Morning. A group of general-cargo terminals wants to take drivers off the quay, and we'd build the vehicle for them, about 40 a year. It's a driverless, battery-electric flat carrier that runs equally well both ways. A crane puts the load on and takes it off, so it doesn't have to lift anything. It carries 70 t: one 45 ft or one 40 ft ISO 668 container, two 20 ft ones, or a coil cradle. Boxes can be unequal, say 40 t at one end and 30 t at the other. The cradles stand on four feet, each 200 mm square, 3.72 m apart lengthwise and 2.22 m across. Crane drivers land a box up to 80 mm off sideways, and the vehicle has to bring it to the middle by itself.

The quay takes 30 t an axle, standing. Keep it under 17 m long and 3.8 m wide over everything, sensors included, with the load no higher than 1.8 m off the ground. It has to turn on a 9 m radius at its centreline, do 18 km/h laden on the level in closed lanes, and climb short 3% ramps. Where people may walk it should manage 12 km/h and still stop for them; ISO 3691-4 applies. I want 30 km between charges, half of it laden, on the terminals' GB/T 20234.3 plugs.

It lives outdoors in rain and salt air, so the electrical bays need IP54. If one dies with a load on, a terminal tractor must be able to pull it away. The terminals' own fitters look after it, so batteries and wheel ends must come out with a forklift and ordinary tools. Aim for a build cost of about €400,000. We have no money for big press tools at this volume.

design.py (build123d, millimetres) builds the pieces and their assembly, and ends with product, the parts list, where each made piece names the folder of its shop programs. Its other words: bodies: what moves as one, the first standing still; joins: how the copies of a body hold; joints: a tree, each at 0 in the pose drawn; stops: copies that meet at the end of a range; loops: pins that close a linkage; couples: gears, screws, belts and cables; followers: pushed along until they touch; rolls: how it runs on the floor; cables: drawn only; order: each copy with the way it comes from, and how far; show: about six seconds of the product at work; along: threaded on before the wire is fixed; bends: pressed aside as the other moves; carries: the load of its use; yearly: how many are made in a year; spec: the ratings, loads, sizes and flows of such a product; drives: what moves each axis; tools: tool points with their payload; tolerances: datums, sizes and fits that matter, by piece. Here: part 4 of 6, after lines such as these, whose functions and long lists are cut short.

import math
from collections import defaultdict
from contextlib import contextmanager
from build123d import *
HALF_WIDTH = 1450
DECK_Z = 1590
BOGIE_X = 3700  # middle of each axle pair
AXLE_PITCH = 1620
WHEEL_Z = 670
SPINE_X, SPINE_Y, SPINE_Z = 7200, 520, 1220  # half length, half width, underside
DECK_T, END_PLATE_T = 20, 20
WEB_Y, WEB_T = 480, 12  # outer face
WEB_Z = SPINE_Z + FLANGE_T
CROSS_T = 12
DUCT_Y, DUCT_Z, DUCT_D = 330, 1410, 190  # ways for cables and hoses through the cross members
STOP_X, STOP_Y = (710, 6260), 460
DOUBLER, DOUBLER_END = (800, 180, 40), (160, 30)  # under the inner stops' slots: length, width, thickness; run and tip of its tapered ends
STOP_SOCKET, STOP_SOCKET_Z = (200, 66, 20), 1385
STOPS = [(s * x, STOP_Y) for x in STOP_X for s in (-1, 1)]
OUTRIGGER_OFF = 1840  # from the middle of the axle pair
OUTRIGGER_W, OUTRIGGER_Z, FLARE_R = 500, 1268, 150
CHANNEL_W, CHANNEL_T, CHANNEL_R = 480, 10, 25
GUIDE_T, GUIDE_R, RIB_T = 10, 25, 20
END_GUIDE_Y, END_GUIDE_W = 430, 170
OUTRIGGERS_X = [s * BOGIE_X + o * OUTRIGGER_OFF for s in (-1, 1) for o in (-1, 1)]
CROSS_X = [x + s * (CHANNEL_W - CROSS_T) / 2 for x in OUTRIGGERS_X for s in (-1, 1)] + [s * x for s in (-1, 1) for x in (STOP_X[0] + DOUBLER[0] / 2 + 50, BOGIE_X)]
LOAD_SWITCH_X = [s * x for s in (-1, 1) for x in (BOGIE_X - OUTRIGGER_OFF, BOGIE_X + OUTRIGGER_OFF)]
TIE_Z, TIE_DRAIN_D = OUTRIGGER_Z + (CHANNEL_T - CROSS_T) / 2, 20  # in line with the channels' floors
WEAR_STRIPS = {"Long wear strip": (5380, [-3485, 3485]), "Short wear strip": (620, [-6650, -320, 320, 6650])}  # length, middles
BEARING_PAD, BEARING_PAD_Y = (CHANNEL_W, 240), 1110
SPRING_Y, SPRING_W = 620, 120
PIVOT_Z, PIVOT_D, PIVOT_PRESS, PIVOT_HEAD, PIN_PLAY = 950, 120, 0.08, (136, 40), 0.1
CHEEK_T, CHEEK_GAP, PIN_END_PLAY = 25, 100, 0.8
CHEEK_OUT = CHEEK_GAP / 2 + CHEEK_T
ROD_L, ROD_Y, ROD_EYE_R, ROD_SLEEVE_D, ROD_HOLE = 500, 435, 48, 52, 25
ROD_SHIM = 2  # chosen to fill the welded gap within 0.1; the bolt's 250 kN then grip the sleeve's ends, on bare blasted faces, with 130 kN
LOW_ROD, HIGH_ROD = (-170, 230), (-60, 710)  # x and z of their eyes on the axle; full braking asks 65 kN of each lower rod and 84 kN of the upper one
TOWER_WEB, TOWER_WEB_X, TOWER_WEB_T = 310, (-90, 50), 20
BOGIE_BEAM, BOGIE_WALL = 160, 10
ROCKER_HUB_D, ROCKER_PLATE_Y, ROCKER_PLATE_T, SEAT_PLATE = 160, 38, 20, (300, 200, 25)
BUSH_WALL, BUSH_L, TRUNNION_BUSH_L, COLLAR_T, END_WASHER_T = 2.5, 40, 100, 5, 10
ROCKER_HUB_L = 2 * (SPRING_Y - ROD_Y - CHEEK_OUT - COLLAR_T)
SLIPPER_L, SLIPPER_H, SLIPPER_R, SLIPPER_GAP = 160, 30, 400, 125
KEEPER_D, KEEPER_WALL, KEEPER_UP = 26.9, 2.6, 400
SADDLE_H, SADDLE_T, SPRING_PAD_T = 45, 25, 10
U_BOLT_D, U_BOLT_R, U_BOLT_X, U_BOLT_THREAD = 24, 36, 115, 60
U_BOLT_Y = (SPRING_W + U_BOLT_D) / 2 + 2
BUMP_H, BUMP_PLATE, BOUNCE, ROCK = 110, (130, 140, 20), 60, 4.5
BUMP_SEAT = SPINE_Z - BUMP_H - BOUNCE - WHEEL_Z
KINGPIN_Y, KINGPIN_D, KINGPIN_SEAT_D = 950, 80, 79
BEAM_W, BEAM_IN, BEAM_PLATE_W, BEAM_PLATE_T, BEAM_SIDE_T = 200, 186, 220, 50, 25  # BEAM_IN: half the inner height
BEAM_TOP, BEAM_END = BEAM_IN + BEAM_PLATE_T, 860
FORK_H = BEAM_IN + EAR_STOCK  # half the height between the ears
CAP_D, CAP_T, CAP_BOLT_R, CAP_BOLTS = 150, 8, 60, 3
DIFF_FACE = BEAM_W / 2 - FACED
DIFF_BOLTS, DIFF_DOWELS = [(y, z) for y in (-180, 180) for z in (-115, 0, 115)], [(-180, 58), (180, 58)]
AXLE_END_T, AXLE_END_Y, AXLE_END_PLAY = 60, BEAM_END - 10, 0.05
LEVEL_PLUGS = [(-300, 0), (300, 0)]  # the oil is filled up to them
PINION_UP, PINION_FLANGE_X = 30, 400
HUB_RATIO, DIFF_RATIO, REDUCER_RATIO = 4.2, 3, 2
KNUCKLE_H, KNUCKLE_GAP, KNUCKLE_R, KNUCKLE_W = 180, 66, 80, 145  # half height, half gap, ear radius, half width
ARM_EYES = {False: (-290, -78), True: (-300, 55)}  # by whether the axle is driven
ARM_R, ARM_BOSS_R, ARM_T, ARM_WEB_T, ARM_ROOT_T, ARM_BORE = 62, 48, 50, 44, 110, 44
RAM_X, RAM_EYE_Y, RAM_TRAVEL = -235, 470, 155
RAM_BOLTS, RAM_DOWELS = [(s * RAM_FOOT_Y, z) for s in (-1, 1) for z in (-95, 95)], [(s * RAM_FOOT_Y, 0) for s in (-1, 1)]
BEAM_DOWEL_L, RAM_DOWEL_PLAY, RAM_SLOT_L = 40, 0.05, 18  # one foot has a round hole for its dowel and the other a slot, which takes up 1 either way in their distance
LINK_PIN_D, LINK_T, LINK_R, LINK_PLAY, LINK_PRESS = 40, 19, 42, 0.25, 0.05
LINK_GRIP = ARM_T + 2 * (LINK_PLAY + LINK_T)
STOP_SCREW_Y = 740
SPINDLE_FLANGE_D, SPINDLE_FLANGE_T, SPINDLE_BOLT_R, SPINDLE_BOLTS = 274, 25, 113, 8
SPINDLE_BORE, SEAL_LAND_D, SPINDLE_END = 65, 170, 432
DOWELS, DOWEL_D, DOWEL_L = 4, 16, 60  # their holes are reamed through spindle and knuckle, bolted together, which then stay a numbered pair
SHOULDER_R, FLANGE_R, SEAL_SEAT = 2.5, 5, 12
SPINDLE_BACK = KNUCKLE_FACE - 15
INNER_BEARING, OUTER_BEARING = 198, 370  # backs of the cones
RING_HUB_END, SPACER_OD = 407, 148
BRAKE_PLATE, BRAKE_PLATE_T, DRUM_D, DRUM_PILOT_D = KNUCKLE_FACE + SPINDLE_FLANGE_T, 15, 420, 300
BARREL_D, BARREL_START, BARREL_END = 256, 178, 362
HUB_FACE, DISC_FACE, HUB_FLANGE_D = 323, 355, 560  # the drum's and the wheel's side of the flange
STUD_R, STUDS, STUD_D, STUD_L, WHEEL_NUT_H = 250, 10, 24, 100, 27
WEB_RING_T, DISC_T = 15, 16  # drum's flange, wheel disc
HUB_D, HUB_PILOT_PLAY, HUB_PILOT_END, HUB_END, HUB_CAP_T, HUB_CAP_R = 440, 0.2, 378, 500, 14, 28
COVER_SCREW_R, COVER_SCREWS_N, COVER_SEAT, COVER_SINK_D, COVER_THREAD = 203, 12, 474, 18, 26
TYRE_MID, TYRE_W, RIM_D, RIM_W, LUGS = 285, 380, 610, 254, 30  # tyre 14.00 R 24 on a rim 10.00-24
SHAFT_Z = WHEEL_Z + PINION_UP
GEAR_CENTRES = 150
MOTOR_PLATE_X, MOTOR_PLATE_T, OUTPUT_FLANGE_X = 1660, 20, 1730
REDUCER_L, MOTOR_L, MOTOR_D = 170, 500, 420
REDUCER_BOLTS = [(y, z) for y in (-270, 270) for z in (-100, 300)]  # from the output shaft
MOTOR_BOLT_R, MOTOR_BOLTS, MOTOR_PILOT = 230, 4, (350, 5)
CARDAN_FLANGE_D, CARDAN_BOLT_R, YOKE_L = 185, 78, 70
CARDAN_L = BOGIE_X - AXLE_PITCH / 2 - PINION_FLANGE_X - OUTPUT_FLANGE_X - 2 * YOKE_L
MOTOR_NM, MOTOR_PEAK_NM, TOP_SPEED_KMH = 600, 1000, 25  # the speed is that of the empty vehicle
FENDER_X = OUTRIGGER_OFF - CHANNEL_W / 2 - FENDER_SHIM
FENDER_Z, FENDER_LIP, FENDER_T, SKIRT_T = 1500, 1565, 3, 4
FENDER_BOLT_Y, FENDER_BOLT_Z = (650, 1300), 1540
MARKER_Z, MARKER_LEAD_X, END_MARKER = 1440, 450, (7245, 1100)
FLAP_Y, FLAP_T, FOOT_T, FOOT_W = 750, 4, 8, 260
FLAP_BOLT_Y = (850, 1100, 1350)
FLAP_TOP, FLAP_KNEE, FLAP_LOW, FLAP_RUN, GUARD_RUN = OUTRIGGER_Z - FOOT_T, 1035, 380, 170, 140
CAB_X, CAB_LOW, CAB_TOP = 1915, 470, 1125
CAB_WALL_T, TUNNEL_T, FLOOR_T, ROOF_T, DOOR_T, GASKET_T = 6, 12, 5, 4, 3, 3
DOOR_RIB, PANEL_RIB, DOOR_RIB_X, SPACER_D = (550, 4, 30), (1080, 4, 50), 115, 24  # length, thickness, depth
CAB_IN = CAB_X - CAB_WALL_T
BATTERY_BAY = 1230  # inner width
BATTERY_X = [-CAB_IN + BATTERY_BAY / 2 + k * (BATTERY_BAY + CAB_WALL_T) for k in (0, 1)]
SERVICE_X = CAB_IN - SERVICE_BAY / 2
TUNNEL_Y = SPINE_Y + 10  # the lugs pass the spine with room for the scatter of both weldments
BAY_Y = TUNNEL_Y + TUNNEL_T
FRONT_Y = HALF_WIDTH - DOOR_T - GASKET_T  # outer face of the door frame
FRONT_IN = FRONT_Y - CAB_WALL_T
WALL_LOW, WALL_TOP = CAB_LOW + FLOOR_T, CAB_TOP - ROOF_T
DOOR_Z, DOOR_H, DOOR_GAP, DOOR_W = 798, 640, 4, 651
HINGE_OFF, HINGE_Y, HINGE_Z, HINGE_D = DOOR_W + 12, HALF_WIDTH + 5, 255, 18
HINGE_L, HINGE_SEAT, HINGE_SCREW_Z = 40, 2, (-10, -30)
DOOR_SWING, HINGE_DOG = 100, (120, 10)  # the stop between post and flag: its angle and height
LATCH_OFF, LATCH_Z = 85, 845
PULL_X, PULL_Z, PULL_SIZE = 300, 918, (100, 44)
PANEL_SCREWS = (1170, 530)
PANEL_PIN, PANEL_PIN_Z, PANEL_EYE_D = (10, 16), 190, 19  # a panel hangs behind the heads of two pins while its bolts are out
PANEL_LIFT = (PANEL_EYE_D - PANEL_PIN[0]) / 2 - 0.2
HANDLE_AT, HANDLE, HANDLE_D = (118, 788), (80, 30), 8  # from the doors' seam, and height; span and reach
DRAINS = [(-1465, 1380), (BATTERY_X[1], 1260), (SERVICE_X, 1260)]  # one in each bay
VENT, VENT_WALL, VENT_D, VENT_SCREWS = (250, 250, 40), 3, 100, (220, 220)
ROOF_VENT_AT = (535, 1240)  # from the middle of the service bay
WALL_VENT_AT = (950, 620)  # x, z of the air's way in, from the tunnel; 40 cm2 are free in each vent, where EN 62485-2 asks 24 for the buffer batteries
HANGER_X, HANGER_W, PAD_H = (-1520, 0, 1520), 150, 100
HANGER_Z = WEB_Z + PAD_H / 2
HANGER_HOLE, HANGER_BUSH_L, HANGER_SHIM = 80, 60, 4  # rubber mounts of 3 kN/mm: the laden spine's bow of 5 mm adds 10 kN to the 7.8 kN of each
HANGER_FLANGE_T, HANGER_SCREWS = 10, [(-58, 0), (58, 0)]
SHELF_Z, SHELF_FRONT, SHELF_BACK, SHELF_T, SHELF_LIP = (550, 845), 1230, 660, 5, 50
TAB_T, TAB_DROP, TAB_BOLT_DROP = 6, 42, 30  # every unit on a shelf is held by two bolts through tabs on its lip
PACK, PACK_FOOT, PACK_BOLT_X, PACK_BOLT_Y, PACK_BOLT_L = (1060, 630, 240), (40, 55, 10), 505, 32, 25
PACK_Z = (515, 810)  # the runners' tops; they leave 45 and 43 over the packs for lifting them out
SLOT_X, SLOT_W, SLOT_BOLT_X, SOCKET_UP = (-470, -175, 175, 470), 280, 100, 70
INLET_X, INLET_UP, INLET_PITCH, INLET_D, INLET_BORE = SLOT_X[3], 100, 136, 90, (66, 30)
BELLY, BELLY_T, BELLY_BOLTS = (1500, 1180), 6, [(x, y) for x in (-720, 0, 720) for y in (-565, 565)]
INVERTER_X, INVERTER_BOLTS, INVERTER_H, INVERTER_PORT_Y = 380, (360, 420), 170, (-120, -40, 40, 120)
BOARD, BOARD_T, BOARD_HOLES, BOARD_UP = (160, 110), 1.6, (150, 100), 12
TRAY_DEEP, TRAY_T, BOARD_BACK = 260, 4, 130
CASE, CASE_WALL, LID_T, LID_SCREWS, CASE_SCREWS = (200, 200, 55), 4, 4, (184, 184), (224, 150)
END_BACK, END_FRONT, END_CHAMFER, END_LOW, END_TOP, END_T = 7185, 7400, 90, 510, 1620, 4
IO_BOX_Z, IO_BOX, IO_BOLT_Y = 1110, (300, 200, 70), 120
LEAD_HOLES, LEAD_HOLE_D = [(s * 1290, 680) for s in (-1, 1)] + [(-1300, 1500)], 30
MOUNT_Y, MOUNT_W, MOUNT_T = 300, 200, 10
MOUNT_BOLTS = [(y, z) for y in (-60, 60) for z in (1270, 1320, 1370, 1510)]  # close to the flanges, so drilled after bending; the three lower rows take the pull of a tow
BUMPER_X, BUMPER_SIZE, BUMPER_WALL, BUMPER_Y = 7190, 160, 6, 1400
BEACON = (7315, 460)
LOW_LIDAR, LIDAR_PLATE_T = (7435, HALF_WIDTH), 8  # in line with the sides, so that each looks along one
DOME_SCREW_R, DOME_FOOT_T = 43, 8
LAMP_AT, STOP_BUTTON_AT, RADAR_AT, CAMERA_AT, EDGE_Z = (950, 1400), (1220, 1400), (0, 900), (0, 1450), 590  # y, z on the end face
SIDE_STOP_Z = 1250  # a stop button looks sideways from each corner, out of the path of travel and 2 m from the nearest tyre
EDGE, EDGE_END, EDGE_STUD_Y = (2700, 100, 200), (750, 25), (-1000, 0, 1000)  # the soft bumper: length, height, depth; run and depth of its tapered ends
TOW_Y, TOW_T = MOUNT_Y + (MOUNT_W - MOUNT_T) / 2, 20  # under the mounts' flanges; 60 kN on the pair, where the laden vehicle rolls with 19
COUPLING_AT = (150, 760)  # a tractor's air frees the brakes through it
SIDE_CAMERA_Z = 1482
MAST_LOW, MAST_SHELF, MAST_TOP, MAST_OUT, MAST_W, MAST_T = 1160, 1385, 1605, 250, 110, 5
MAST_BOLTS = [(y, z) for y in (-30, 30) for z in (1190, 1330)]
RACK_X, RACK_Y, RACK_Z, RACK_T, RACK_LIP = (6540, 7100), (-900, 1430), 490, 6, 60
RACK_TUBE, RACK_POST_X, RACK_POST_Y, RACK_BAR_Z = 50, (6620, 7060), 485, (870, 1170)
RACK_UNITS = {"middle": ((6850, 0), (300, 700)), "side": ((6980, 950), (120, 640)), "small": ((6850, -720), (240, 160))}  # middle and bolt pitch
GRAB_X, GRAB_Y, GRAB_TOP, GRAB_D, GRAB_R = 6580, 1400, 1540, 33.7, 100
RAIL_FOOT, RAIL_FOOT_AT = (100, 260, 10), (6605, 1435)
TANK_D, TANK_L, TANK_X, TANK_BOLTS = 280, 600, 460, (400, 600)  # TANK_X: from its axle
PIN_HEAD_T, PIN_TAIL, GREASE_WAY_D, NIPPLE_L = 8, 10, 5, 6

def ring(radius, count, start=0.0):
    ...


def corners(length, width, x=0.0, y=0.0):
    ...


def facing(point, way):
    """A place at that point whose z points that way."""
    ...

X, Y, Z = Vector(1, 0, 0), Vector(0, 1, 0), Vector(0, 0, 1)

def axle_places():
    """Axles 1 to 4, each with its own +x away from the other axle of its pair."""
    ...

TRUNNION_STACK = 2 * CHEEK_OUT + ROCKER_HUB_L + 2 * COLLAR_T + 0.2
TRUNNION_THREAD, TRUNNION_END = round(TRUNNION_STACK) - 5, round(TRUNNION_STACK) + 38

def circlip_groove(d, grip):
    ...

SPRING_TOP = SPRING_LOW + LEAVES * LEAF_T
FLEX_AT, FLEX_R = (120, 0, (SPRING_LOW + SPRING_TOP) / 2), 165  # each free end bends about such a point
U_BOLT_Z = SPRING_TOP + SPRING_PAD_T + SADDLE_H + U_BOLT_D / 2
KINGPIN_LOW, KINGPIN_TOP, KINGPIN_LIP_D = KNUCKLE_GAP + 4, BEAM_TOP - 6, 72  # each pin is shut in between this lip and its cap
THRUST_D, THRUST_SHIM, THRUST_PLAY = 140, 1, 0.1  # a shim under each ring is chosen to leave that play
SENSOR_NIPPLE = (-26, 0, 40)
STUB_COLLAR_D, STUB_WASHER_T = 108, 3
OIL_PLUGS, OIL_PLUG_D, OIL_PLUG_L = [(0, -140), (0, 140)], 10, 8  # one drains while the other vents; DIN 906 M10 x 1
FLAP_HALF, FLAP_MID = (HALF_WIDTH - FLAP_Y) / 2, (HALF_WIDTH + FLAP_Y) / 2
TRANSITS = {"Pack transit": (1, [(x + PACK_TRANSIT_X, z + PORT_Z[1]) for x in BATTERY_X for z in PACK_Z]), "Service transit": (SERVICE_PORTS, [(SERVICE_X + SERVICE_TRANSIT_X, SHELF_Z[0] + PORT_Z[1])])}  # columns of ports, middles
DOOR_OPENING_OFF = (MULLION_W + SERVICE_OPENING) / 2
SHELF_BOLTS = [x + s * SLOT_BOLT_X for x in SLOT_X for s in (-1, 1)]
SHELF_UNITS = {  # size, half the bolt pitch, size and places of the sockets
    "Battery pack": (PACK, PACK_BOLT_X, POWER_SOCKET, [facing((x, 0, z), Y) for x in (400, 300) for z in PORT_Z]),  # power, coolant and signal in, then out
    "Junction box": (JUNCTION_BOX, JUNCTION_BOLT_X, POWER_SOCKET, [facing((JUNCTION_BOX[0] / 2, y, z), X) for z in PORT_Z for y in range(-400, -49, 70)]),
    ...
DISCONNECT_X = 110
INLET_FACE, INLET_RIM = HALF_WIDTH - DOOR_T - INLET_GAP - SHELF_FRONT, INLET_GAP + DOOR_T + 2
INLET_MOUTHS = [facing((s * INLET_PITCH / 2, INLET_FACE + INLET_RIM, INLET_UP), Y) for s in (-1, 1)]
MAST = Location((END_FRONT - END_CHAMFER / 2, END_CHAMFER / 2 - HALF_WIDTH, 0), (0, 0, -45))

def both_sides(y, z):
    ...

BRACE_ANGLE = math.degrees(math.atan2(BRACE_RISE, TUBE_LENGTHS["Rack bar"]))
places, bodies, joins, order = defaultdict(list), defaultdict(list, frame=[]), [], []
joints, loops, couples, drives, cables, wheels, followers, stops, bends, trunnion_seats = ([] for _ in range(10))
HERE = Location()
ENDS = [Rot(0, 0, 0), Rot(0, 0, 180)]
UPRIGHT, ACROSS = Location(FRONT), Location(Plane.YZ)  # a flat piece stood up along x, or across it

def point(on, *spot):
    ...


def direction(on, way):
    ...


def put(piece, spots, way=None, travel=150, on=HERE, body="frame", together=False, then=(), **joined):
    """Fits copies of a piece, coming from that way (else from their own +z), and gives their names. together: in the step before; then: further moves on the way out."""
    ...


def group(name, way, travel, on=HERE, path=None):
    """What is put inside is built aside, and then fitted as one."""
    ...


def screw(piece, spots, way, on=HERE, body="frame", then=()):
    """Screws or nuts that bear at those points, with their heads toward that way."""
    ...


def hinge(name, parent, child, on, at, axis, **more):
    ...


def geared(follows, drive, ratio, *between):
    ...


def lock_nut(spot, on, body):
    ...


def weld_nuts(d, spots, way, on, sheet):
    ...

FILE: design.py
def fit_frame():
    deck = put("Deck", Pos(0, 0, DECK_Z - DECK_T))
    doublers = [put("Deck doubler", [Pos(s * STOP_X[0], 0, DECK_Z - DECK_T - DOUBLER[2]) for s in (-1, 1)], -Z, 50, end, weld=deck) for end in ENDS]
    webs = [put("Web", Pos(0, WEB_Y, WEB_Z) * UPRIGHT, -Z, 400, end, weld=[deck, *pair]) for end, pair in zip(ENDS, doublers)]
    for end, web in zip(ENDS, webs):
        put("Stop socket", [Pos(x, 0, STOP_SOCKET_Z) for x, y in STOPS], -Z, 200, end, weld=web)
    members = put("Cross member", [Pos(x - CROSS_T / 2, 0, WEB_Z) * ACROSS for x in CROSS_X], -Z, 400, weld=[deck, *webs])
    for k, x in enumerate(OUTRIGGERS_X):
        put("Outrigger tie", Pos(x, 0, TIE_Z), -Z, 100, weld=[*webs, *members[2 * k:2 * k + 2]])
    flanges = [put("Bottom flange", Pos(0, 0, SPINE_Z), -Z, 100, end, weld=[web, *members]) for end, web in zip(ENDS, webs)]
    for end, web, flange in zip(ENDS, webs, flanges):
        put("End plate", Pos(SPINE_X, 0, 0) * ACROSS, X, 100, end, weld=[deck, *webs, *flanges])
        put("Cabinet pad", [facing((x, WEB_Y, HANGER_Z), Y) for x in HANGER_X], on=end, weld=[web, flange])
        for piece, (_, middles) in WEAR_STRIPS.items():
            put(piece, [Pos(x, WEB_Y - WEB_T / 2, DECK_Z) for x in middles], Z, 50, end, weld=deck)
        for x in OUTRIGGERS_X:
            on = end * Pos(x, 0, 0)
            channel = put("Outrigger channel", HERE, Y, 200, on, weld=web)
            top = put("Outrigger top", Pos(0, 0, DECK_Z - DECK_T), Z, 100, on, weld=[deck, channel])
            put("Bearing pad", Pos(0, BEARING_PAD_Y, DECK_Z), Z, 50, on, weld=top)
            post = put("Guide post", Pos(0, HALF_WIDTH, OUTRIGGER_Z) * UPRIGHT, Y, 100, on, weld=[top, channel])
            ribs = put("Guide rib", [Pos(s * (OUTRIGGER_W / 2 - RIB_T), 0, 0) * ACROSS for s in (-1, 1)], Z, 400, on, weld=[top, post])
            put("Side guide", HERE, Z - Y, 400, on, weld=[top, post, *ribs])
        for y in (-END_GUIDE_Y, END_GUIDE_Y):
            cheeks = put("End guide cheek", [Pos(0, y + s * (END_GUIDE_W / 2 - RIB_T), 0) * UPRIGHT for s in (-1, 1)], Z, 300, end, weld=deck)
            put("End guide", Pos(0, y, 0), Z - X, 400, end, weld=[deck, *cheeks])
    for k, x in enumerate((-BOGIE_X, BOGIE_X), 1):
        on, z = Pos(x, 0, 0), SPINE_Z - BOGIE_BEAM / 2
        with group(f"bogie bracket {k}", -Z, 400):
            beam = put("Bogie beam", facing((0, 0, z), Y), on=on)
            for end, flange in zip(ENDS, flanges):
                cheeks = [facing((0, ROD_Y + s * (CHEEK_GAP + CHEEK_T) / 2, PIVOT_Z), -Y) for s in (-1, 1)]
                put("Rod anchor", Pos(0, (CHEEK_GAP + CHEEK_T) / 2, SPINE_Z) * UPRIGHT, Y, 400, on * end, weld=beam)
                inner = put("Equaliser cheek", cheeks[0], Y, 50, on * end, weld=[beam, flange])
                spacer = put("Bogie spacer", facing((0, ROD_Y, z), Y), Y, 50, on * end, weld=inner)
                trunnion_seats.append((on * end, [inner, put("Equaliser cheek", cheeks[1], Y, 50, on * end, weld=[spacer, flange])]))
    return deck, webs, flanges, members


def fit_equaliser(name, bracket, cheeks):
    """A trunnion with its rocker and leaf pack; gives the pack's free ends, each with its place."""
    on, trunnion = bracket * Pos(0, SPRING_Y, PIVOT_Z), facing((0, ROD_Y - CHEEK_OUT, PIVOT_Z), Y)
    put("Equaliser pin", trunnion, -Y, TRUNNION_END + 20, bracket, then=[Z * -800], press=cheeks)
    with group(name, Y, 0, on, path=[Y * 280, Z * -1400]):
        hub = put("Equaliser hub", UPRIGHT, Y, on=on, body=name)
        plates = [put("Equaliser plate", Pos(0, s * ROCKER_PLATE_Y, 0) * UPRIGHT, Y * s, 100, on, name, weld=hub) for s in (-1, 1)]
        put("Spring seat", Pos(0, 0, ROCKER_HUB_D / 2), Z, 50, on, name, weld=plates)
        put("Trunnion bush", [facing((0, s * ROCKER_HUB_L / 2, 0), Y * s) for s in (-1, 1)], travel=120, on=on, body=name, press=hub)
        put("Leaf spring", HERE, Z, 250, on, name)
        tails = [(f"leaf {name[-1]}{side}", on * end) for side, end in zip("ab", ENDS)]
        tails = [(leaf, place, put("Leaf spring tail", HERE, Z, 0, place, leaf, together=True)) for leaf, place in tails]
        with group(name + " pad", Z, 100):
            pad = put("Spring pad", Pos(0, 0, SPRING_TOP), Z, 50, on, name)
            put("Spring saddle", [Pos(s * U_BOLT_X, 0, SPRING_TOP + SPRING_PAD_T) * ACROSS for s in (-1, 1)], Z, 50, on, name, weld=pad)
        put("U-bolt", [Pos(s * U_BOLT_X, 0, U_BOLT_Z) for s in (-1, 1)], Z, 450, on, name)
        screw("Nut M24", [(x, y, ROCKER_HUB_D / 2) for x, y in corners(2 * U_BOLT_X, 2 * U_BOLT_Y)], -Z, on, name)
    put("Trunnion washer", trunnion * Pos(0, 0, TRUNNION_STACK), None, 60, bracket)
    lock_nut(trunnion * Pos(0, 0, TRUNNION_STACK + END_WASHER_T), bracket, "frame")
    hinge(name, "frame", name, on, (0, 0, 0), Y, range=[-ROCK, ROCK])
    for leaf, place, tail in tails:
        hinge(leaf, name, leaf, place, FLEX_AT, Y, range=[-15, 15], flexes=tail)
    return tails


def fit_wheel_end(name, axle, flip, driven, shaft):
    """Knuckle, spindle, brake and hub; shaft: the half shaft that drives it."""
    side = axle * flip * Pos(0, KINGPIN_Y, 0)
    on, steered, wheel, sun = side * Rot(-90, 0, 0), "knuckle " + name, "wheel " + name, "sun " + name
    beam = "axle " + name[0]
    knuckle = put("Drive knuckle" if driven else "Knuckle", HERE, Y, 400, side, steered)
    put("Arm bush", Pos(*ARM_EYES[driven], -ARM_T / 2), Z, 70, side, steered, press=knuckle)
    for way in (Z, -Z):
        put("Thrust ring", facing(way * (KNUCKLE_H + THRUST_SHIM + THRUST_PLAY / 2), way), Y, 250, side, steered)
        put("Kingpin shim", facing(way * KNUCKLE_H, way), Y, 250, side, steered)
        kingpin = put("Kingpin", facing((0, 0, 0), way), None, 150, side, steered, press=knuckle)
        sensed = name[-1] == "a" and way == Z
        if sensed:
            put("Sensor magnet", Pos(0, 0, KINGPIN_TOP), None, 30, side, steered, glue=kingpin)
        cap = facing(way * BEAM_TOP, way)
        put("Angle sensor" if sensed else "Kingpin cap", cap, None, 60, side, beam)
        screw("Bolt M10x25", [(x, y, CAP_T) for x, y in ring(CAP_BOLT_R, CAP_BOLTS)], Z, side * cap, beam)
        put("Grease nipple", cap * Pos(SENSOR_NIPPLE if sensed else (0, 0, CAP_T)), None, 20, side, beam)
    if driven:
        stub = put("Stub shaft", HERE, None, 200, on, sun)
        put("Stub washer", Pos(0, 0, SPINDLE_BACK - STUB_WASHER_T - 0.2), None, 400, on, sun)
    put("Spindle dowel", [Pos(x, y, BRAKE_PLATE + BRAKE_PLATE_T - DOWEL_L) for x, y in ring(SPINDLE_BOLT_R, DOWELS)], None, 50, on, steered, press=knuckle)
    with group("spindle " + name, Z, 400, on):
        spindle = put("Spindle", HERE, None, 400, on, steered)
        if driven:
            put("Shaft bush", Pos(0, 0, SPINDLE_BACK + SEAL_SEAT + 1), -Z, 80, on, steered, press=spindle)
            put("Spindle bush", Pos(0, 0, SPINDLE_END - BUSH_L - 5), None, 60, on, steered, press=spindle)
        put("Shaft seal" if driven else "Spindle plug", Pos(0, 0, SPINDLE_BACK + SEAL_SEAT - 10), -Z, 40, on, steered, press=spindle)
    put("Brake", HERE, None, 550, on, steered)
    put("Brake chamber", facing((210, 0, 5), X), None, 0, on, steered, together=True)
    screw("Bolt M20x70", [(x, y, BRAKE_PLATE + BRAKE_PLATE_T) for x, y in ring(SPINDLE_BOLT_R, SPINDLE_BOLTS, 180 / SPINDLE_BOLTS)], Z, on, steered)
    inner, outer = Pos(0, 0, INNER_BEARING), facing((0, 0, OUTER_BEARING), -Z)
    with group("hub " + name, Z, 400, on):
        hub = put("Wheel hub", HERE, None, 200, on, wheel)
        put("Inner bearing cup", inner, -Z, 100, on, wheel, press=hub)
        put("Inner bearing cone", inner, -Z, 100, on, steered, together=True)
        put("Hub seal", Pos(0, 0, BARREL_START + 2), -Z, 40, on, wheel, press=hub)
        put("Bearing cup", outer, Z, 100, on, wheel, press=hub)
        put("Bearing cone", outer, Z, 100, on, steered, together=True)
        put("Brake drum", HERE, -Z, 200, on, wheel)
        put("Wheel stud", [facing((x, y, HUB_FACE - WEB_RING_T), -Z) for x, y in ring(STUD_R, STUDS)], None, 280, on, wheel, press=hub)
    put("Ring gear" if driven else "Spindle spacer", HERE if driven else Pos(0, 0, OUTER_BEARING), None, 130, on, steered)
    lock_nut(Pos(0, 0, RING_HUB_END), on, steered)
    hinge("steer " + name, beam, steered, side, (0, 0, 0), Z if name[-1] == "a" else -Z, **({"range": STEER_RANGES[driven]} if name[-1] == "a" else {}))
    spin = Y * direction(side, Y)[1]
    hinge(wheel, steered, wheel, side, (0, TYRE_MID, 0), spin)
    if driven:
        gear = put("Sun gear", HERE, None, 80, on, sun)
        carrier = put("Planet carrier", HERE, None, 200, on, wheel)
        hinge(sun, steered, sun, side, (0, TYRE_MID, 0), spin)
        if name[-1] == "a":
            geared(sun, wheel, HUB_RATIO, gear, carrier)
            geared("differential " + name[0], sun, 1, shaft, stub)
        else:
            geared(sun, "differential " + name[0], 1, stub, shaft)  # as in a straight run; in a turn the differential lets the two sides differ
            geared(wheel, sun, 1 / HUB_RATIO, carrier, gear)
    else:
        put("Hub cap", HERE, None, 200, on, wheel)
    screw("Cap screw M10x110", [(x, y, COVER_SEAT) for x, y in ring(COVER_SCREW_R, COVER_SCREWS_N)], Z, on, wheel)
    put("Oil plug", [Pos(x, y, HUB_END) for x, y in OIL_PLUGS], None, 20, on, wheel)


STEER_RANGES = {False: [-28, 32], True: [-32, 28]}  # 30 degrees in the mean; in the tightest turn every wheel points within 1.5 degrees of its path
FLIPS = {"a": Rot(0, 0, 0), "b": Rot(180, 0, 0)}
ROD_EYES = {"a": (LOW_ROD[0], ROD_Y, LOW_ROD[1]), "b": (HIGH_ROD[0], 0, HIGH_ROD[1]), "c": (LOW_ROD[0], -ROD_Y, LOW_ROD[1])}


def fit_axle_brackets(on, beam, top):
    """Tower, lugs and slipper boxes on the beam; gives the slipper blocks."""
    pair = lambda y, gap: [Pos(0, y + s * (gap + CHEEK_T) / 2, 0) * UPRIGHT for s in (-1, 1)]
    webs = put("Tower web", [Pos(x, 0, BEAM_TOP) * ACROSS for x in TOWER_WEB_X], Z, 50, on, beam, weld=top)
    put("Rod tower", pair(0, CHEEK_GAP), Z, 400, on, beam, weld=[top, *webs])
    blocks = []
    for s in (-1, 1):
        lugs = put("Rod lug", pair(s * ROD_Y, CHEEK_GAP), Z, 50, on, beam, weld=top)
        put("Bump plate", Pos(0, s * ROD_Y, BUMP_SEAT - BUMP_PLATE[2]), Z, 50, on, beam, weld=lugs)
        blocks.append(put("Slipper block", Pos(0, s * SPRING_Y, BEAM_TOP) * UPRIGHT, Z, 200, on, beam, weld=top))
        put("Slipper cheek", pair(s * SPRING_Y, SLIPPER_GAP), Z, 200, on, beam, weld=[top, blocks[-1]])
    return blocks


def fit_axle(n, on, driven):
    """Gives its slipper blocks."""
    beam, ram = f"axle {n}", f"ram {n}"
    with group(beam, -Z, 1200):
        bottom = put("Axle plate", facing((0, 0, -BEAM_IN), -Z), Z, 100, on, beam)
        sides = ("Drive axle side", "Carrier side") if driven else ("Axle side", "Axle side")
        walls = [put(piece, turn * facing((BEAM_W / 2 - BEAM_SIDE_T, 0, 0), X), Z, 100, on, beam, weld=bottom) for piece, turn in zip(sides, ENDS[::-1])]
        plates = [put("Axle end", facing((0, s * AXLE_END_Y, 0), Y * s), Z, 400, on, beam, weld=[bottom, *walls]) for s in (1, -1)]
        top = put("Axle plate", Pos(0, 0, BEAM_IN), Z, 100, on, beam, weld=walls + plates)
        blocks = fit_axle_brackets(on, beam, top)
        put("Beam dowel", [facing(((BEAM_DOWEL_L - BEAM_W) / 2, y, z), -X) for y, z in RAM_DOWELS], None, 50, on, beam, press=walls[0])
        for plate, way in ((top, Z), (bottom, -Z)):
            put("Pivot bush", [facing(Y * (s * KINGPIN_Y) + way * FORK_H, way) for s in (-1, 1)], None, 70, on, beam, press=plate)
        shafts = {"a": None, "b": None}
        if driven:
            put("Beam dowel", [facing((DIFF_FACE - BEAM_DOWEL_L / 2, y, z), X) for y, z in DIFF_DOWELS], None, 50, on, beam, press=walls[1])
            put("Oil plug", [facing((BEAM_W / 2, y, z), X) for y, z in LEVEL_PLUGS], None, 20, on, beam)
            put("Differential carrier", HERE, X, 400, on, beam)
            crown = put("Crown wheel", facing((0, 0, 0), Y), X, 0, on, f"differential {n}", together=True)
            pinion = put("Drive pinion", facing((0, 0, PINION_UP), X), X, 0, on, f"pinion {n}", together=True)
            screw("Bolt M16x40", [(DIFF_FACE + 20, y, z) for y, z in DIFF_BOLTS], X, on, beam)
            put("Differential cover", facing((-DIFF_FACE, 0, 0), -X), None, 100, on, beam)
            screw("Bolt M16x30", [(-DIFF_FACE - 10, y, z) for y, z in DIFF_BOLTS], -X, on, beam)
            for (side, flip), plate in zip(FLIPS.items(), plates):
                put("Shaft bush", facing((0, AXLE_END_Y - SEAL_SEAT - BUSH_L - 1, 0), Y), None, 80, on * flip, beam, press=plate)
                put("Shaft seal", facing((0, AXLE_END_Y - SEAL_SEAT, 0), Y), None, 40, on * flip, beam, press=plate)
                shafts[side], _ = [put(piece, facing((0, KINGPIN_Y, 0), Y), None, 1000, on * flip, f"differential {n}", together=piece == "Joint boot") for piece in ("Half shaft", "Joint boot")]
            hinge(f"pinion {n}", beam, f"pinion {n}", on, (250, 0, PINION_UP), X)
            hinge(f"differential {n}", beam, f"differential {n}", on, (0, 110, 0), Y * direction(on, Y)[1])
        else:  # on a driven axle the ends of the cylinder are the stops
            for s in (-1, 1):
                with group(f"stop screw {n}{'ab'[s < 0]}", -X, 80, on):
                    put("Bolt M20x40", facing((-BEAM_W / 2 - 19, s * STOP_SCREW_Y, 0), -X), None, 80, on, beam)
                    put("Nut M20", facing((-BEAM_W / 2, s * STOP_SCREW_Y, 0), -X), X, 60, on, beam)
        for side, flip in FLIPS.items():
            fit_wheel_end(f"{n}{side}", on, flip, driven, shafts[side])
        if driven:
            geared(f"pinion {n}", f"differential {n}", DIFF_RATIO, pinion, crown)
        cylinder = put("Steering cylinder", Pos(RAM_X, 0, 0), -X, 200, on, beam)
        rod = put("Steering rod", Pos(RAM_X, 0, 0), -X, 0, on, ram, together=True)
        screw("Bolt M20x50", [(-BEAM_W / 2 - 30, y, z) for y, z in RAM_BOLTS], -X, on, beam)
        joints.append({"name": ram, "type": "slide", "on": beam, "moves": ram, "at": point(on, RAM_X, 0, 0), "axis": direction(on, Y)})
        # For both wheels, 116 kN give 35 kNm straight ahead and 26 at full lock. A laden axle needs 21 at rest, with its brakes off while the other axle pair holds the vehicle.
        drives.append({"joint": f"steer {n}a", "by": [cylinder, rod], "rated": 23000, "peak": 25000, "speed": 12})
        for side, s in (("a", 1), ("b", -1)):
            link, inner, outer = f"link {n}{side}", (RAM_X, s * RAM_EYE_Y, 0), (ARM_EYES[driven][0], s * (KINGPIN_Y + ARM_EYES[driven][1]), 0)
            slant = math.degrees(math.atan2(outer[1] - inner[1], outer[0] - inner[0]))
            put("Arm bush", Pos(*inner[:2], -ARM_T / 2), -Z, 70, on, ram, press=rod)
            _, upper = put("Drive steering link" if driven else "Steering link", [Location((*inner[:2], z), (0, 0, slant)) for z in (-LINK_GRIP / 2, LINK_GRIP / 2 - LINK_T)], -X, 200, on, link)
            heads = [Pos(x, y, LINK_GRIP / 2) for x, y, _ in (inner, outer)]
            put("Link pin", heads, Z, LINK_GRIP + 20, on, link, press=upper)
            put("Circlip 40", [head * Pos(0, 0, circlip_groove(LINK_PIN_D, LINK_GRIP)[0] - 0.05) for head in heads], -Z, 30, on, link)
            put("Grease nipple", [head * Pos(0, 0, PIN_HEAD_T) for head in heads], Z, 20, on, link)
            hinge(link, ram, link, on, inner, Z)
            loops.append({"between": [link, f"knuckle {n}{side}"], "at": point(on, *outer), "axis": [0, 0, 1]})
    return blocks


def fit_torque_rods(n, on):
    beam, swing = f"axle {n}", round(math.degrees(math.asin(BOUNCE / ROD_L)), 1)
    for side, (x, y, z) in ROD_EYES.items():
        rod, out = f"torque rod {n}{side}", Y * math.copysign(1, y)
        clear = Z * (-900 if y else 900)
        put("Torque rod", Pos(Vector(x, y, z) + out * (ROD_SHIM / 2)), clear.normalized(), 105, on, rod, then=[X * -210, clear] if y else [clear])
        for eye, body, aside in ((x, beam, -220), (x - ROD_L, "frame", 220)):
            put("Rod shim", facing(Vector(eye, y, z) - out * (CHEEK_GAP / 2), out), clear.normalized(), 90, on, body, then=[X * aside, clear] if y else [clear])
            screw("Bolt M24x180", [Vector(eye, y, z) - out * CHEEK_OUT], -out, on, body, [X * aside, out * 50, clear])
            screw("Nut M24", [Vector(eye, y, z) + out * CHEEK_OUT], out, on, body, [X * aside, clear])
        if side == "a":
            hinge(f"bounce {n}", "frame", rod, on, (x - ROD_L, y, z), -Y, range=[-swing, swing], holds_by="load")
            hinge(beam, rod, beam, on, (x, y, z), Y)
        else:
            hinge(rod, "frame", rod, on, (x - ROD_L, y, z), -Y)
            loops.append({"between": [rod, beam], "at": point(on, x, y, z), "axis": [0, 1, 0]})
    for out in (Y, -Y):
        middle = out * SPRING_Y + Z * KEEPER_UP
        put("Keeper tube", Pos(middle) * UPRIGHT, X, 600, on, beam, then=[Z * -900])
        screw("Bolt M20x200", [middle - out * (SLIPPER_GAP / 2 + CHEEK_T)], -out, on, beam, [X * 300, Z * -900])
        screw("Nut M20", [middle + out * (SLIPPER_GAP / 2 + CHEEK_T)], out, on, beam)


def fit_motor(n, end):
    """Motor and reducer of the axle toward that end."""
    on, rotor_body, output_body = end * facing((MOTOR_PLATE_X, 0, SHAFT_Z), X), f"rotor {n}", f"output {n}"
    with group(f"motor {n}", -Z, 0, end, path=[X * -120, Z * -800]):
        put("Reducer case", HERE, None, 200, on)
        output = put("Reducer output", HERE, None, 0, on, output_body, together=True)
        pinion = put("Reducer pinion", Pos(0, GEAR_CENTRES, 0), None, 0, on, rotor_body, together=True)
        motor = Pos(0, GEAR_CENTRES, -REDUCER_L)
        stator = put("Motor stator", motor, -Z, 150, on)
        rotor = put("Motor rotor", motor, -Z, 0, on, rotor_body, together=True)
        screw("Bolt M16x40", [(x, y, -20) for x, y in ring(MOTOR_BOLT_R, MOTOR_BOLTS, 45)], -Z, on * motor)
    screw("Bolt M20x40", [(x, y, -20) for x, y in REDUCER_BOLTS], -Z, on)
    hinge(output_body, "frame", output_body, on, (0, 0, -20), -Z)
    hinge(rotor_body, "frame", rotor_body, on * motor, (0, 0, -10), -Z)
    geared(rotor_body, output_body, -REDUCER_RATIO, pinion, output)
    ratio = HUB_RATIO * DIFF_RATIO * REDUCER_RATIO
    drives.append({"joint": f"wheel {n}a", "by": [stator, rotor], "rated": round(0.95 * MOTOR_NM * ratio, -2), "peak": round(0.95 * MOTOR_PEAK_NM * ratio, -2),
                   "speed": round(math.degrees(TOP_SPEED_KMH / 3.6e-3 / WHEEL_Z)), "brake": True})


def fit_cardan(n, axle):
    """From the axle's pinion to the reducer: flange yoke, cross, tube, slip yoke, cross, flange yoke."""
    near = facing((PINION_FLANGE_X + YOKE_L, 0, PINION_UP), X)
    far = near * Pos(0, 0, CARDAN_L)
    back = Rot(180, 0, 0)
    put("Flange yoke", near, -Z, 400, axle, f"pinion {n}")
    parts = (("Cardan cross", near, "cross"), ("Cardan tube", near * Rot(0, 0, 90) * back, "cardan"), ("Slip yoke", far * Rot(0, 0, 90), "slip"), ("Cardan cross", far, "far cross"), ("Flange yoke", far * back, "output"))
    *_, cross, yoke = [put(piece, spot, -Z, 0, axle, f"{body} {n}", together=True) for piece, spot, body in parts]
    geared(f"output {n}", f"pinion {n}", 1, yoke, cross)
    for spot, body in ((near, "pinion"), (far * back, "output")):
        down = Y * -direction(spot, Y)[2]
        for s in (-1, 1):
            screw("Bolt M12x30", [(x, y, 14 - YOKE_L) for x, y in ring(CARDAN_BOLT_R, 4, 45) if s * x > 0], Z, axle * spot, f"{body} {n}", [X * (s * 150), down * 620])
    hinge(f"cross {n}", f"pinion {n}", f"cross {n}", axle * near, (0, 0, 0), X)
    hinge(f"cardan {n}", f"cross {n}", f"cardan {n}", axle * near, (0, 0, 0), Y)
    joints.append({"name": f"slip {n}", "type": "slide", "on": f"cardan {n}", "moves": f"slip {n}", "at": point(axle * far, 0, 0, -200), "axis": direction(axle, X)})
    hinge(f"far cross {n}", f"slip {n}", f"far cross {n}", axle * far, (0, 0, 0), Y)
    loops.append({"between": [f"far cross {n}", f"output {n}"], "at": point(axle * far, 0, 0, 0), "axis": direction(axle * far, X)})


def fit_running_gear():
    axles = dict(enumerate(axle_places(), 1))
    put("Bump stop", [Pos(axle.position.X, s * ROD_Y, SPINE_Z) for axle in axles.values() for s in (-1, 1)], -Z, 60)
    tails = [tail for k, seat in enumerate(trunnion_seats, 1) for tail in fit_equaliser(f"equaliser {k}", *seat)]
    for n, axle in axles.items():
        for s, block in zip((-1, 1), fit_axle(n, axle, n in (2, 3))):
            leaf, _, tail = min(tails, key=lambda tail: math.dist(point(tail[1], AXLE_PITCH / 2, 0, 0), point(axle, 0, s * SPRING_Y, 0)))
            followers.append({"joint": leaf, "between": [tail, block], "toward": 1})
        fit_torque_rods(n, axle)
    for n, axle in axles.items():
        if n in (2, 3):
            fit_cardan(n, axle)
        for side, flip in FLIPS.items():
            on, wheel = axle * flip * Pos(0, KINGPIN_Y, 0) * Rot(-90, 0, 0), f"wheel {n}{side}"
            put("Rim", HERE, None, 600, on, wheel)
            wheels.append([wheel, put("Tyre", HERE, None, 0, on, wheel, together=True)])
            screw("Wheel nut", [(x, y, DISC_FACE + DISC_T) for x, y in ring(STUD_R, STUDS)], Z, on, wheel)


def stem(piece, spot, on, wall, d=16):
    """A sensor or lamp, with the nut on its stem behind the wall."""
    put(piece, spot, None, 50, on)
    put(f"Nut M{d}", spot * facing((0, 0, -wall), -Z), None, 35, on)


def stop_button(spot, on, wall):
    put("Stop button", spot, None, 60, on)
    put("Latch nut", spot * Pos(0, 0, -wall), Vector(direction(spot, -Z)), 60, on)


def fit_racks(webs, flanges):
    for end, (web, flange, other) in zip(ENDS, zip(webs, flanges, flanges[::-1])):
        middle, x = (RACK_Z + SPINE_Z) / 2, sum(RACK_POST_X) / 2
        posts = {s: put("Rack post", [Pos(a, s * RACK_POST_Y, middle) for a in RACK_POST_X], -Z, 50, end, weld=beam) for s, beam in ((1, flange), (-1, other))}
        put("Rack bar", [facing((x, RACK_POST_Y, z), X) for z in RACK_BAR_Z], Y, 80, end, weld=posts[1])
        put("Rack brace", Location((x, -RACK_POST_Y, middle), (0, BRACE_ANGLE - 90, 0)), -Y, 80, end, weld=posts[-1])
        floor = put("Rack floor", HERE, -Z, 50, end, weld=posts[1] + posts[-1])
        foot = put("Rail foot", facing((RAIL_FOOT_AT[0], WEB_Y, RAIL_FOOT_AT[1]), Y), None, 100, end, weld=web)
        put("Grab rail", Pos(GRAB_X, 0, 0), Y, 1100, end, weld=[floor, foot])

def fit_services(members):
    for x, member in zip(CROSS_X, members):
        out = math.copysign(1, x - next((middle for middle in OUTRIGGERS_X if abs(x - middle) < CHANNEL_W), 0))  # from outside the outriggers' boxes
        for s in (-1, 1):
            put("Duct grommet", facing((x + out * CROSS_T / 2, s * DUCT_Y, DUCT_Z), X * out), None, 360, then=[Y * (-s * DUCT_Y), Z * -600], press=member)
    for end, units in zip(ENDS, (("Compressor", "Chiller", "Air dryer"), ("Hydraulic unit", "Radiator", "Valve block"))):
        for piece, way, (middle, pitch) in zip(units, (-X, X, -Y), RACK_UNITS.values()):
            put(piece, Pos(*middle, RACK_Z), way, 600, end)
            screw("Bolt M12x25", [(x, y, RACK_Z - RACK_T) for x, y in corners(*pitch, *middle)], -Z, end)
    tanks = [point(axle, TANK_X, 0, 0)[0] for axle in axle_places()]
    put("Air tank", [Pos(x, 0, SPINE_Z) for x in tanks], -Z, 400)
    screw("Bolt M12x30", [(a, b, SPINE_Z - 8) for x in tanks for a, b in corners(*TANK_BOLTS, x)], -Z)
    put("Load switch", [Pos(x, 0, DECK_Z) for x in LOAD_SWITCH_X], Z, 90)  # flush with the deck


def fit_fenders(webs):
    for k, (x, end) in enumerate(((x, end) for x in (-BOGIE_X, BOGIE_X) for end in ENDS), 1):
        on = Pos(x, 0, 0) * end
        with group(f"fender {k}", -Z, 400):
            tray = put("Fender", HERE, Z, 100, on)
            put("Fender rib", ACROSS, -Z, 60, on, weld=tray)
            put("Fender skirt", HERE, Y, 80, on, weld=tray)
            stem("Side marker", facing((0, HALF_WIDTH, MARKER_Z), Y), on, SKIRT_T, 12)
        for s in (-1, 1):
            put("Fender shim", [facing((s * FENDER_X, y, FENDER_BOLT_Z), X * s) for y in FENDER_BOLT_Y], -Z, 400, on)
            screw("Bolt M10x20", [(s * (FENDER_X - FENDER_T), y, FENDER_BOLT_Z) for y in FENDER_BOLT_Y], X * -s, on, then=[X * (-s * 200), Z * 600])
    for end, web in zip(ENDS, webs):
        put("Grommet", [facing((s * BOGIE_X + MARKER_LEAD_X, WEB_Y, MARKER_Z), Y) for s in (-1, 1)], Y, 30, end, press=web)
    for k, (end, turn, y) in enumerate(((end, turn, y) for end in ENDS for turn in (0, 180) for y in (-FLAP_MID, FLAP_MID)), 1):
        on = end * Location((BOGIE_X, y, 0), (0, 0, turn))
        sheet, cheek = ("Wheel guard", "Guard cheek") if turn else ("Mud flap", "Flap cheek")
        with group(f"flap {k}", -Z, 100):
            foot = put("Flap foot", HERE, Z, 50, on)
            cheeks = put(cheek, [Pos(0, s * (FLAP_HALF - FLAP_T / 2), 0) * UPRIGHT for s in (-1, 1)], -Z, 50, on, weld=foot)
            put(sheet, HERE, -X, 300, on, weld=cheeks)
        screw("Bolt M10x20", [(OUTRIGGER_OFF, b - FLAP_MID, FLAP_TOP) for b in FLAP_BOLT_Y], -Z, on)


SHELVED = {}  # name: (kind, place)
POWER_SIDE, CONTROL_SIDE = 1, -1
SERVICE_LOAD = [  # for those two sides: name, piece, x in the bay, shelf
    [("junction", "Junction box", (SLOT_X[0] + SLOT_X[1]) / 2, 0), ("converter", "Converter", SLOT_X[2], 1), ("inlets", "Charging inlets", INLET_X, 1), ("buffer 1", "Buffer battery", SLOT_X[0], 1), ("buffer 2", "Buffer battery", SLOT_X[1], 1)],
    [("vehicle", "Vehicle controller", SLOT_X[1], 0), ("safety", "Safety controller", SLOT_X[2], 0), ("computer", "Driving computer", SLOT_X[0], 1), ("router", "Router", SLOT_X[1], 1), ("inertial", "Inertial unit", SLOT_X[2], 1)],
]
BOARD_TRAY_AT = ENDS[1] * Pos(SERVICE_X + SLOT_X[3], SHELF_FRONT, SHELF_Z[0])


def shelve(name, piece, on):
    kind = "Controller" if piece.endswith("controller") else piece
    SHELVED[name] = (kind, on)
    if piece == "Junction box":
        put(piece, HERE, -X, 20, on, then=[Y * 900])
        put("Service disconnect", [facing((s * DISCONNECT_X, 0, 130), Y) for s in (-1, 1)], Y, 0, on, together=True)
    elif piece == "Charging inlets":
        inlets = put(piece, HERE, Y, 900, on)
        put("Inlet cap", INLET_MOUTHS, Y, 0, on, together=True)
        bends.append([put("Inlet gasket", facing((0, INLET_FACE, INLET_UP), Y), Y, 50, on, glue=inlets), "Charging door-1"])
    else:
        put(piece, HERE, Y, 900, on)
    if piece == "Battery pack":
        screw("Pack bolt", [(s * PACK_BOLT_X, PACK_BOLT_Y, PACK_FOOT[2]) for s in (-1, 1)], Z, on, then=[Y * 300])
    else:
        screw("Bolt M10x20", [(s * SHELF_UNITS[kind][1], TAB_T, -TAB_BOLT_DROP) for s in (-1, 1)], Y, on)


def fit_valve_board():
    on, middle = BOARD_TRAY_AT, Pos(0, -BOARD_BACK, TRAY_T)
    with group("valve board", Y, 600, on):
        put("Board tray", HERE, Z, 50, on)
        put("Board case", middle, Z, 50, on)
        screw("Cap screw M4x8", [(x, y, CASE_WALL) for x, y in corners(*CASE_SCREWS)], Z, on * middle)
        put("Valve board", middle * Pos(0, 0, BOARD_UP), Z, 80, on)
        screw("Cap screw M3x6", [(x, y, BOARD_UP + BOARD_T) for x, y in corners(*BOARD_HOLES)], Z, on * middle, then=[Z * 60])
        put("Board lid", middle * Pos(0, 0, CASE[2]), Z, 30, on)
        screw("Cap screw M4x12", [(x, y, CASE[2] + LID_T) for x, y in corners(*LID_SCREWS)], Z, on * middle)
    screw("Bolt M10x20", [(s * SLOT_BOLT_X, TRAY_T, -TAB_BOLT_DROP) for s in (-1, 1)], Y, on)


def fit_doors(k, end, frame, plain):
    face, spot = Pos(0, HALF_WIDTH, DOOR_Z) * UPRIGHT, facing((-LATCH_OFF, HALF_WIDTH, LATCH_Z), Y)
    on, latch, doors = end * Pos(SERVICE_X, 0, 0), f"latch {k}", {1: f"door {k}", -1: f"latch door {k}"}
    back, seal, rib_z = face * Pos(0, 0, DOOR_T), facing((0, FRONT_Y, DOOR_Z), Y), (DOOR_RIB[0] + DOOR_RIB[1]) / 2
    gaskets = {s: put("Door gasket", seal * Pos(s * DOOR_OPENING_OFF, 0, 0), Y, 30, on, glue=frame) for s in doors}
    for s, body in doors.items():
        posts = [Vector(s * HINGE_OFF, HINGE_Y, DOOR_Z + a * HINGE_Z) for a in (-1, 1)]
        with group(body, Y, 300, on, path=[X * -20, Y * 300] if s < 0 else None):
            leaf = put(plain if s > 0 else "Latch door", Pos(s * (DOOR_W + DOOR_GAP) / 2, 0, 0) * face, Y, 30, on, body)
            flags = put("Hinge flag", [Location(post + Z * (HINGE_L / 2), (0, 90 + 90 * s, 0)) for post in posts], Y, 30, on, body, weld=leaf)
            put("Door rib", [back * Pos(s * DOOR_OPENING_OFF, a * rib_z, 0) for a in (-1, 1)], None, 50, on, body, weld=leaf)
            put("Door rib", back * Location((s * DOOR_RIB_X, 0, 0), (0, 0, 90)), None, 50, on, body, weld=leaf)
            if s > 0:
                put("Door strip", Pos(0, -DOOR_T, 0) * face, -Y, 30, on, body, weld=leaf)
                put("Door handle", facing((HANDLE_AT[0], HALF_WIDTH, HANDLE_AT[1]), Y), Y, 30, on, body, weld=leaf)
            else:
                housing = put("Latch housing", spot, Y, 40, on, body)
                put("Latch nut", spot * Pos(0, 0, -DOOR_T), -Y, 30, on, body)
                cam = put("Latch cam", spot, -Y, 50, on, latch)
        pins = put("Hinge post", [Pos(post) for post in posts], -Z, 35, on, then=[Y * 300])
        screw("Cap screw M6x20", [post + Vector(0, HINGE_SEAT, z) for post in posts for z in HINGE_SCREW_Z], Y, on)
        hinge(body, "frame", body, on, (s * HINGE_OFF, HINGE_Y, DOOR_Z), Z * -s, range=[0, DOOR_SWING], holds_by=[flags[0], pins[0]], after={latch: 90} | ({doors[-1]: 90} if s > 0 else {}))
        stops.append({"joint": body, "at": DOOR_SWING, "between": [flags[0], pins[0]]})
        bends.append([gaskets[s], leaf])
    hinge(latch, doors[-1], latch, on * spot, (0, 0, 0), Z, range=[0, 90], holds_by=[cam, housing])
    for x in BATTERY_X:
        on = end * Pos(x, 0, 0)
        lip = put("Panel gasket", seal, Y, 30, on, glue=frame)
        with group(f"panel {len(places['Battery panel']) + 1}", Y, 0, on, path=[Z * PANEL_LIFT, Y * 100]):
            panel = put("Battery panel", face, Y, 30, on)
            bends.append([lip, panel])
            put("Panel rib", [back * Pos(0, a * rib_z, 0) for a in (-1, 1)], None, 70, on, weld=panel)
            put("Door rib", [back * Location((s * (PANEL_RIB[0] / 2 - 10), 0, 0), (0, 0, 90)) for s in (-1, 1)], None, 70, on, weld=panel)
            put("Panel spacer", [back * Pos(a, b, 0) for a, b in corners(*PANEL_SCREWS)], None, 20, on, weld=panel)
            put("Door pull", [facing((s * PULL_X, HALF_WIDTH, PULL_Z), Y) for s in (-1, 1)], None, 40, on, snap=panel)
        screw("Bolt M10x20", [(a, HALF_WIDTH, z) for a, z in corners(*PANEL_SCREWS, 0, DOOR_Z)], Y, on)


def fit_cabinet():
    with group("cabinet", -Z, 900):
        walls = [put("Tunnel wall", Pos(0, BAY_Y, 0) * UPRIGHT, Z, 100, end) for end in ENDS]
        ends = [put("Cabinet end", Pos(CAB_IN, 0, 0) * ACROSS, X, 50, end, weld=walls) for end in ENDS]
        plates = [put("Motor plate", Pos(MOTOR_PLATE_X, 0, 0) * ACROSS, -Z, 700, end, weld=walls) for end in ENDS]
        put("Tunnel roof", Pos(0, 0, WALL_TOP), Z, 250, weld=walls + ends + plates)
        frames = []
        for end, wall, left, right in zip(ENDS, walls, ends[::-1], ends):
            floor = put("Cabinet floor", Pos(0, 0, CAB_LOW), -Z, 50, end, weld=[wall, *ends])
            put("Tapped block", [Pos(x, y, WALL_LOW) for x, y in BELLY_BOLTS if y > 0], Z, 25, end, weld=floor)
            sides = [left, *put("Divider", [Pos(x + BATTERY_BAY / 2, 0, 0) * ACROSS for x in BATTERY_X], Y, 1000, end, weld=[wall, floor]), right]
            bays = list(zip((*BATTERY_X, SERVICE_X), ("Battery", "Battery", "Service"), zip(sides, sides[1:])))
            for x, _, pair in bays[:-1]:
                for s, side in zip((-1, 1), pair):
                    put("Pack runner", [Pos(x + s * PACK_BOLT_X, 0, z) for z in PACK_Z], Y, 900, end, weld=side)
            for z in SHELF_Z:
                with group(f"service shelf {len(places['Service shelf']) + 1}", Y, 900, end):
                    board = put("Service shelf", Pos(SERVICE_X, 0, z), Y, 50, end, weld=sides[-2:])
                    weld_nuts(10, [(SERVICE_X + x, SHELF_FRONT - SHELF_T, z - TAB_BOLT_DROP) for x in SHELF_BOLTS], -Y, end, board)
            with group(f"door frame {len(frames) + 1}", Y, 50, end):
                frame = put("Door frame", Pos(0, FRONT_Y, 0) * UPRIGHT, Y, 50, end, weld=[floor, *sides])
                weld_nuts(10, [(a, FRONT_IN, b) for x in BATTERY_X for a, b in corners(*PANEL_SCREWS, x, DOOR_Z)], -Y, end, frame)
                put("Panel pin", [facing((x + s * PANEL_SCREWS[0] / 2, FRONT_IN, DOOR_Z + PANEL_PIN_Z), Y) for x in BATTERY_X for s in (-1, 1)], None, 25, end, weld=frame)
            for x, kind, pair in bays:
                put(f"{kind} roof", Pos(x, 0, WALL_TOP), Y, 1000, end, weld=[wall, frame, *pair])
            frames.append(frame)
        for end, wall in zip(ENDS, walls):
            for piece, (_, middles) in TRANSITS.items():
                put(piece, [facing((x, TUNNEL_Y, z), -Y) for x, z in middles], None, 60, end, then=[Z * -700], press=wall)
            put("Drain", [facing((x, y, CAB_LOW), -Z) for x, y in DRAINS], None, 30, end)
            for spot in (facing((WALL_VENT_AT[0], TUNNEL_Y, WALL_VENT_AT[1]), -Y), Pos(SERVICE_X, 0, CAB_TOP) * Pos(ROOF_VENT_AT)):
                put("Vent", spot, None, 50, end)
                screw("Cap screw M4x12", [(x, y, VENT_WALL) for x, y in corners(*VENT_SCREWS)], Z, end * spot, then=[Z * VENT[2]])
        for n, end in zip((3, 2), ENDS):
            fit_motor(n, end)
        with group("inverters", -Z, 300):
            put("Belly plate", Pos(0, 0, CAB_LOW - BELLY_T))
            for end in ENDS:
                put("Inverter", Pos(INVERTER_X, 0, CAB_LOW), Z, 50, end)
                screw("Bolt M10x30", [(x, y, CAB_LOW + 14) for x, y in corners(*INVERTER_BOLTS, INVERTER_X)], Z, end)
                screw("Nut M10", [(x, y, CAB_LOW - BELLY_T) for x, y in corners(*INVERTER_BOLTS, INVERTER_X)], -Z, end)
        screw("Bolt M10x25", [(x, y, CAB_LOW - BELLY_T) for x, y in BELLY_BOLTS], -Z)
    for end in ENDS:
        put("Mount shim", [facing((x, SPINE_Y, HANGER_Z), Y) for x in HANGER_X], Z, 120, end, then=[Y * 1000])
        put("Cabinet mount", [facing((x, SPINE_Y + HANGER_SHIM, HANGER_Z), Y) for x in HANGER_X], None, 100, end)
        screw("Bolt M10x20", [(x + a, BAY_Y + HANGER_FLANGE_T, HANGER_Z) for x in HANGER_X for a, _ in HANGER_SCREWS], Y, end)
        screw("Bolt M24x100", [(x, SPINE_Y + HANGER_SHIM + HANGER_BUSH_L, HANGER_Z) for x in HANGER_X], Y, end)
    fit_valve_board()
    for k, (end, frame, load, plain) in enumerate(zip(ENDS, frames, SERVICE_LOAD, ("Charging door", "Door")), 1):
        for a, x in enumerate(BATTERY_X):
            for b, z in enumerate(PACK_Z):
                shelve(("pack", k, a, b), "Battery pack", end * Pos(x, SHELF_FRONT, z))
        for name, piece, x, level in load:
            shelve(name, piece, end * Pos(SERVICE_X + x, SHELF_FRONT, SHELF_Z[level]))
        fit_doors(k, end, frame, plain)


def fit_end(k, end):
    front = lambda y, z: facing((END_FRONT, y, z), X)
    corner = lambda s: Location((LOW_LIDAR[0], s * LOW_LIDAR[1], END_LOW - LIDAR_PLATE_T), (0, 0, s * 45))
    with group(f"end {k}", X, 400, end):
        panel = put("End panel", HERE, X, 100, end)
        mounts = []
        for s in (-1, 1):
            with group(f"end mount {k}{'ab'[s < 0]}", -X, 100, end):
                mounts.append(put("End mount", Pos(0, s * MOUNT_Y, 0), -X, 100, end, weld=panel))
                weld_nuts(16, [(SPINE_X + END_PLATE_T + MOUNT_T, s * MOUNT_Y + y, z) for y, z in MOUNT_BOLTS], X, end, mounts[-1])
        put("End top", Pos(0, 0, END_TOP - END_T), Z, 50, end, weld=[panel, *mounts])
        bottom = put("End bottom", Pos(0, 0, END_LOW), -Z, 50, end, weld=[panel, *mounts])
        low = END_LOW - BUMPER_SIZE / 2
        beam = put("Bumper beam", facing((BUMPER_X, 0, low), Y), -Z, 50, end, weld=bottom)
        put("Beam cap", [Pos(BUMPER_X, s * (BUMPER_Y + END_T / 2) + END_T / 2, low) * UPRIGHT for s in (-1, 1)], -Z, 200, end, weld=beam)
        put("Tow eye", [Pos(BUMPER_X + BUMPER_SIZE / 2, s * TOW_Y, low) * UPRIGHT for s in (-1, 1)], X, 200, end, weld=beam)
        put("Lidar plate", [corner(s) for s in (-1, 1)], -Z, 50, end, weld=bottom)
        put("Grommet", [front(y, z) for y, z in LEAD_HOLES], X, 30, end, press=panel)
        mast = end * MAST
        with group(f"lidar arm {k}", X, 50, mast):
            arm = put("Lidar arm", HERE, X, 50, mast)
            put("Lidar gusset", UPRIGHT, X - Z, 50, mast, weld=arm)
            put("Lidar hood", HERE, Z, 50, mast, weld=arm)
            with group(f"mast lidar {k}", X, 0, mast, path=[Z * 32, X * 200]):
                put("Mast lidar", Pos(MAST_OUT, 0, MAST_SHELF), Z, 50, mast)
                put("Lidar window", Pos(MAST_OUT, 0, MAST_SHELF + 55), Z, 0, mast, together=True)
            under = facing((MAST_OUT, 0, MAST_SHELF - MAST_T), -Z)
            put("Nut M16", under, None, 35, mast)
            put("Dome camera", under, None, 50, mast)
            screw("Cap screw M4x12", [(x, y, DOME_FOOT_T) for x, y in ring(DOME_SCREW_R, 3)], Z, mast * under, then=[Z * 100])
        screw("Bolt M8x20", [(MAST_T, y, z) for y, z in MAST_BOLTS], X, mast, then=[Z * -250, X * 500])
        screw("Nut M8", [(-END_T, y, z) for y, z in MAST_BOLTS], -X, mast)
        for s in (-1, 1):
            stem("Corner lidar", corner(s) * facing((0, 0, 0), -Z), end, LIDAR_PLATE_T)
            stem("Side marker", facing((END_MARKER[0], s * HALF_WIDTH, END_MARKER[1]), Y * s), end, END_T, 12)
            stem("End lamp", front(s * LAMP_AT[0], LAMP_AT[1]), end, END_T)
            stop_button(front(s * STOP_BUTTON_AT[0], STOP_BUTTON_AT[1]), end, END_T)
            stop_button(facing((END_MARKER[0], s * HALF_WIDTH, SIDE_STOP_Z), Y * s), end, END_T)
            stem("Beacon" if s * direction(end, Y)[1] < 0 else "Antenna", Pos(BEACON[0], s * BEACON[1], END_TOP), end, END_T)
        stem("Side camera", facing((END_MARKER[0], HALF_WIDTH, SIDE_CAMERA_Z), Y), end, END_T)
        stem("Radar", front(*RADAR_AT), end, END_T)
        stem("End camera", front(*CAMERA_AT), end, END_T)
        stem("Air coupling", front(*COUPLING_AT), end, END_T)
        put("Contact edge", front(0, EDGE_Z), None, 50, end)
        screw("Nut M12", [(END_FRONT - END_T, y, EDGE_Z) for y in EDGE_STUD_Y], -X, end)
        put("Junction block", facing((END_FRONT - END_T, 0, IO_BOX_Z), -X), None, 250, end)
        screw("Bolt M10x20", [(END_FRONT, y, z) for y, z in both_sides(IO_BOLT_Y, IO_BOX_Z)], X, end)
    for s in (-1, 1):
        screw("Bolt M16x45", [(SPINE_X, s * MOUNT_Y + y, z) for y, z in MOUNT_BOLTS], -X, end, then=[Vector(-400, -200 * s, 0), Z * 900])
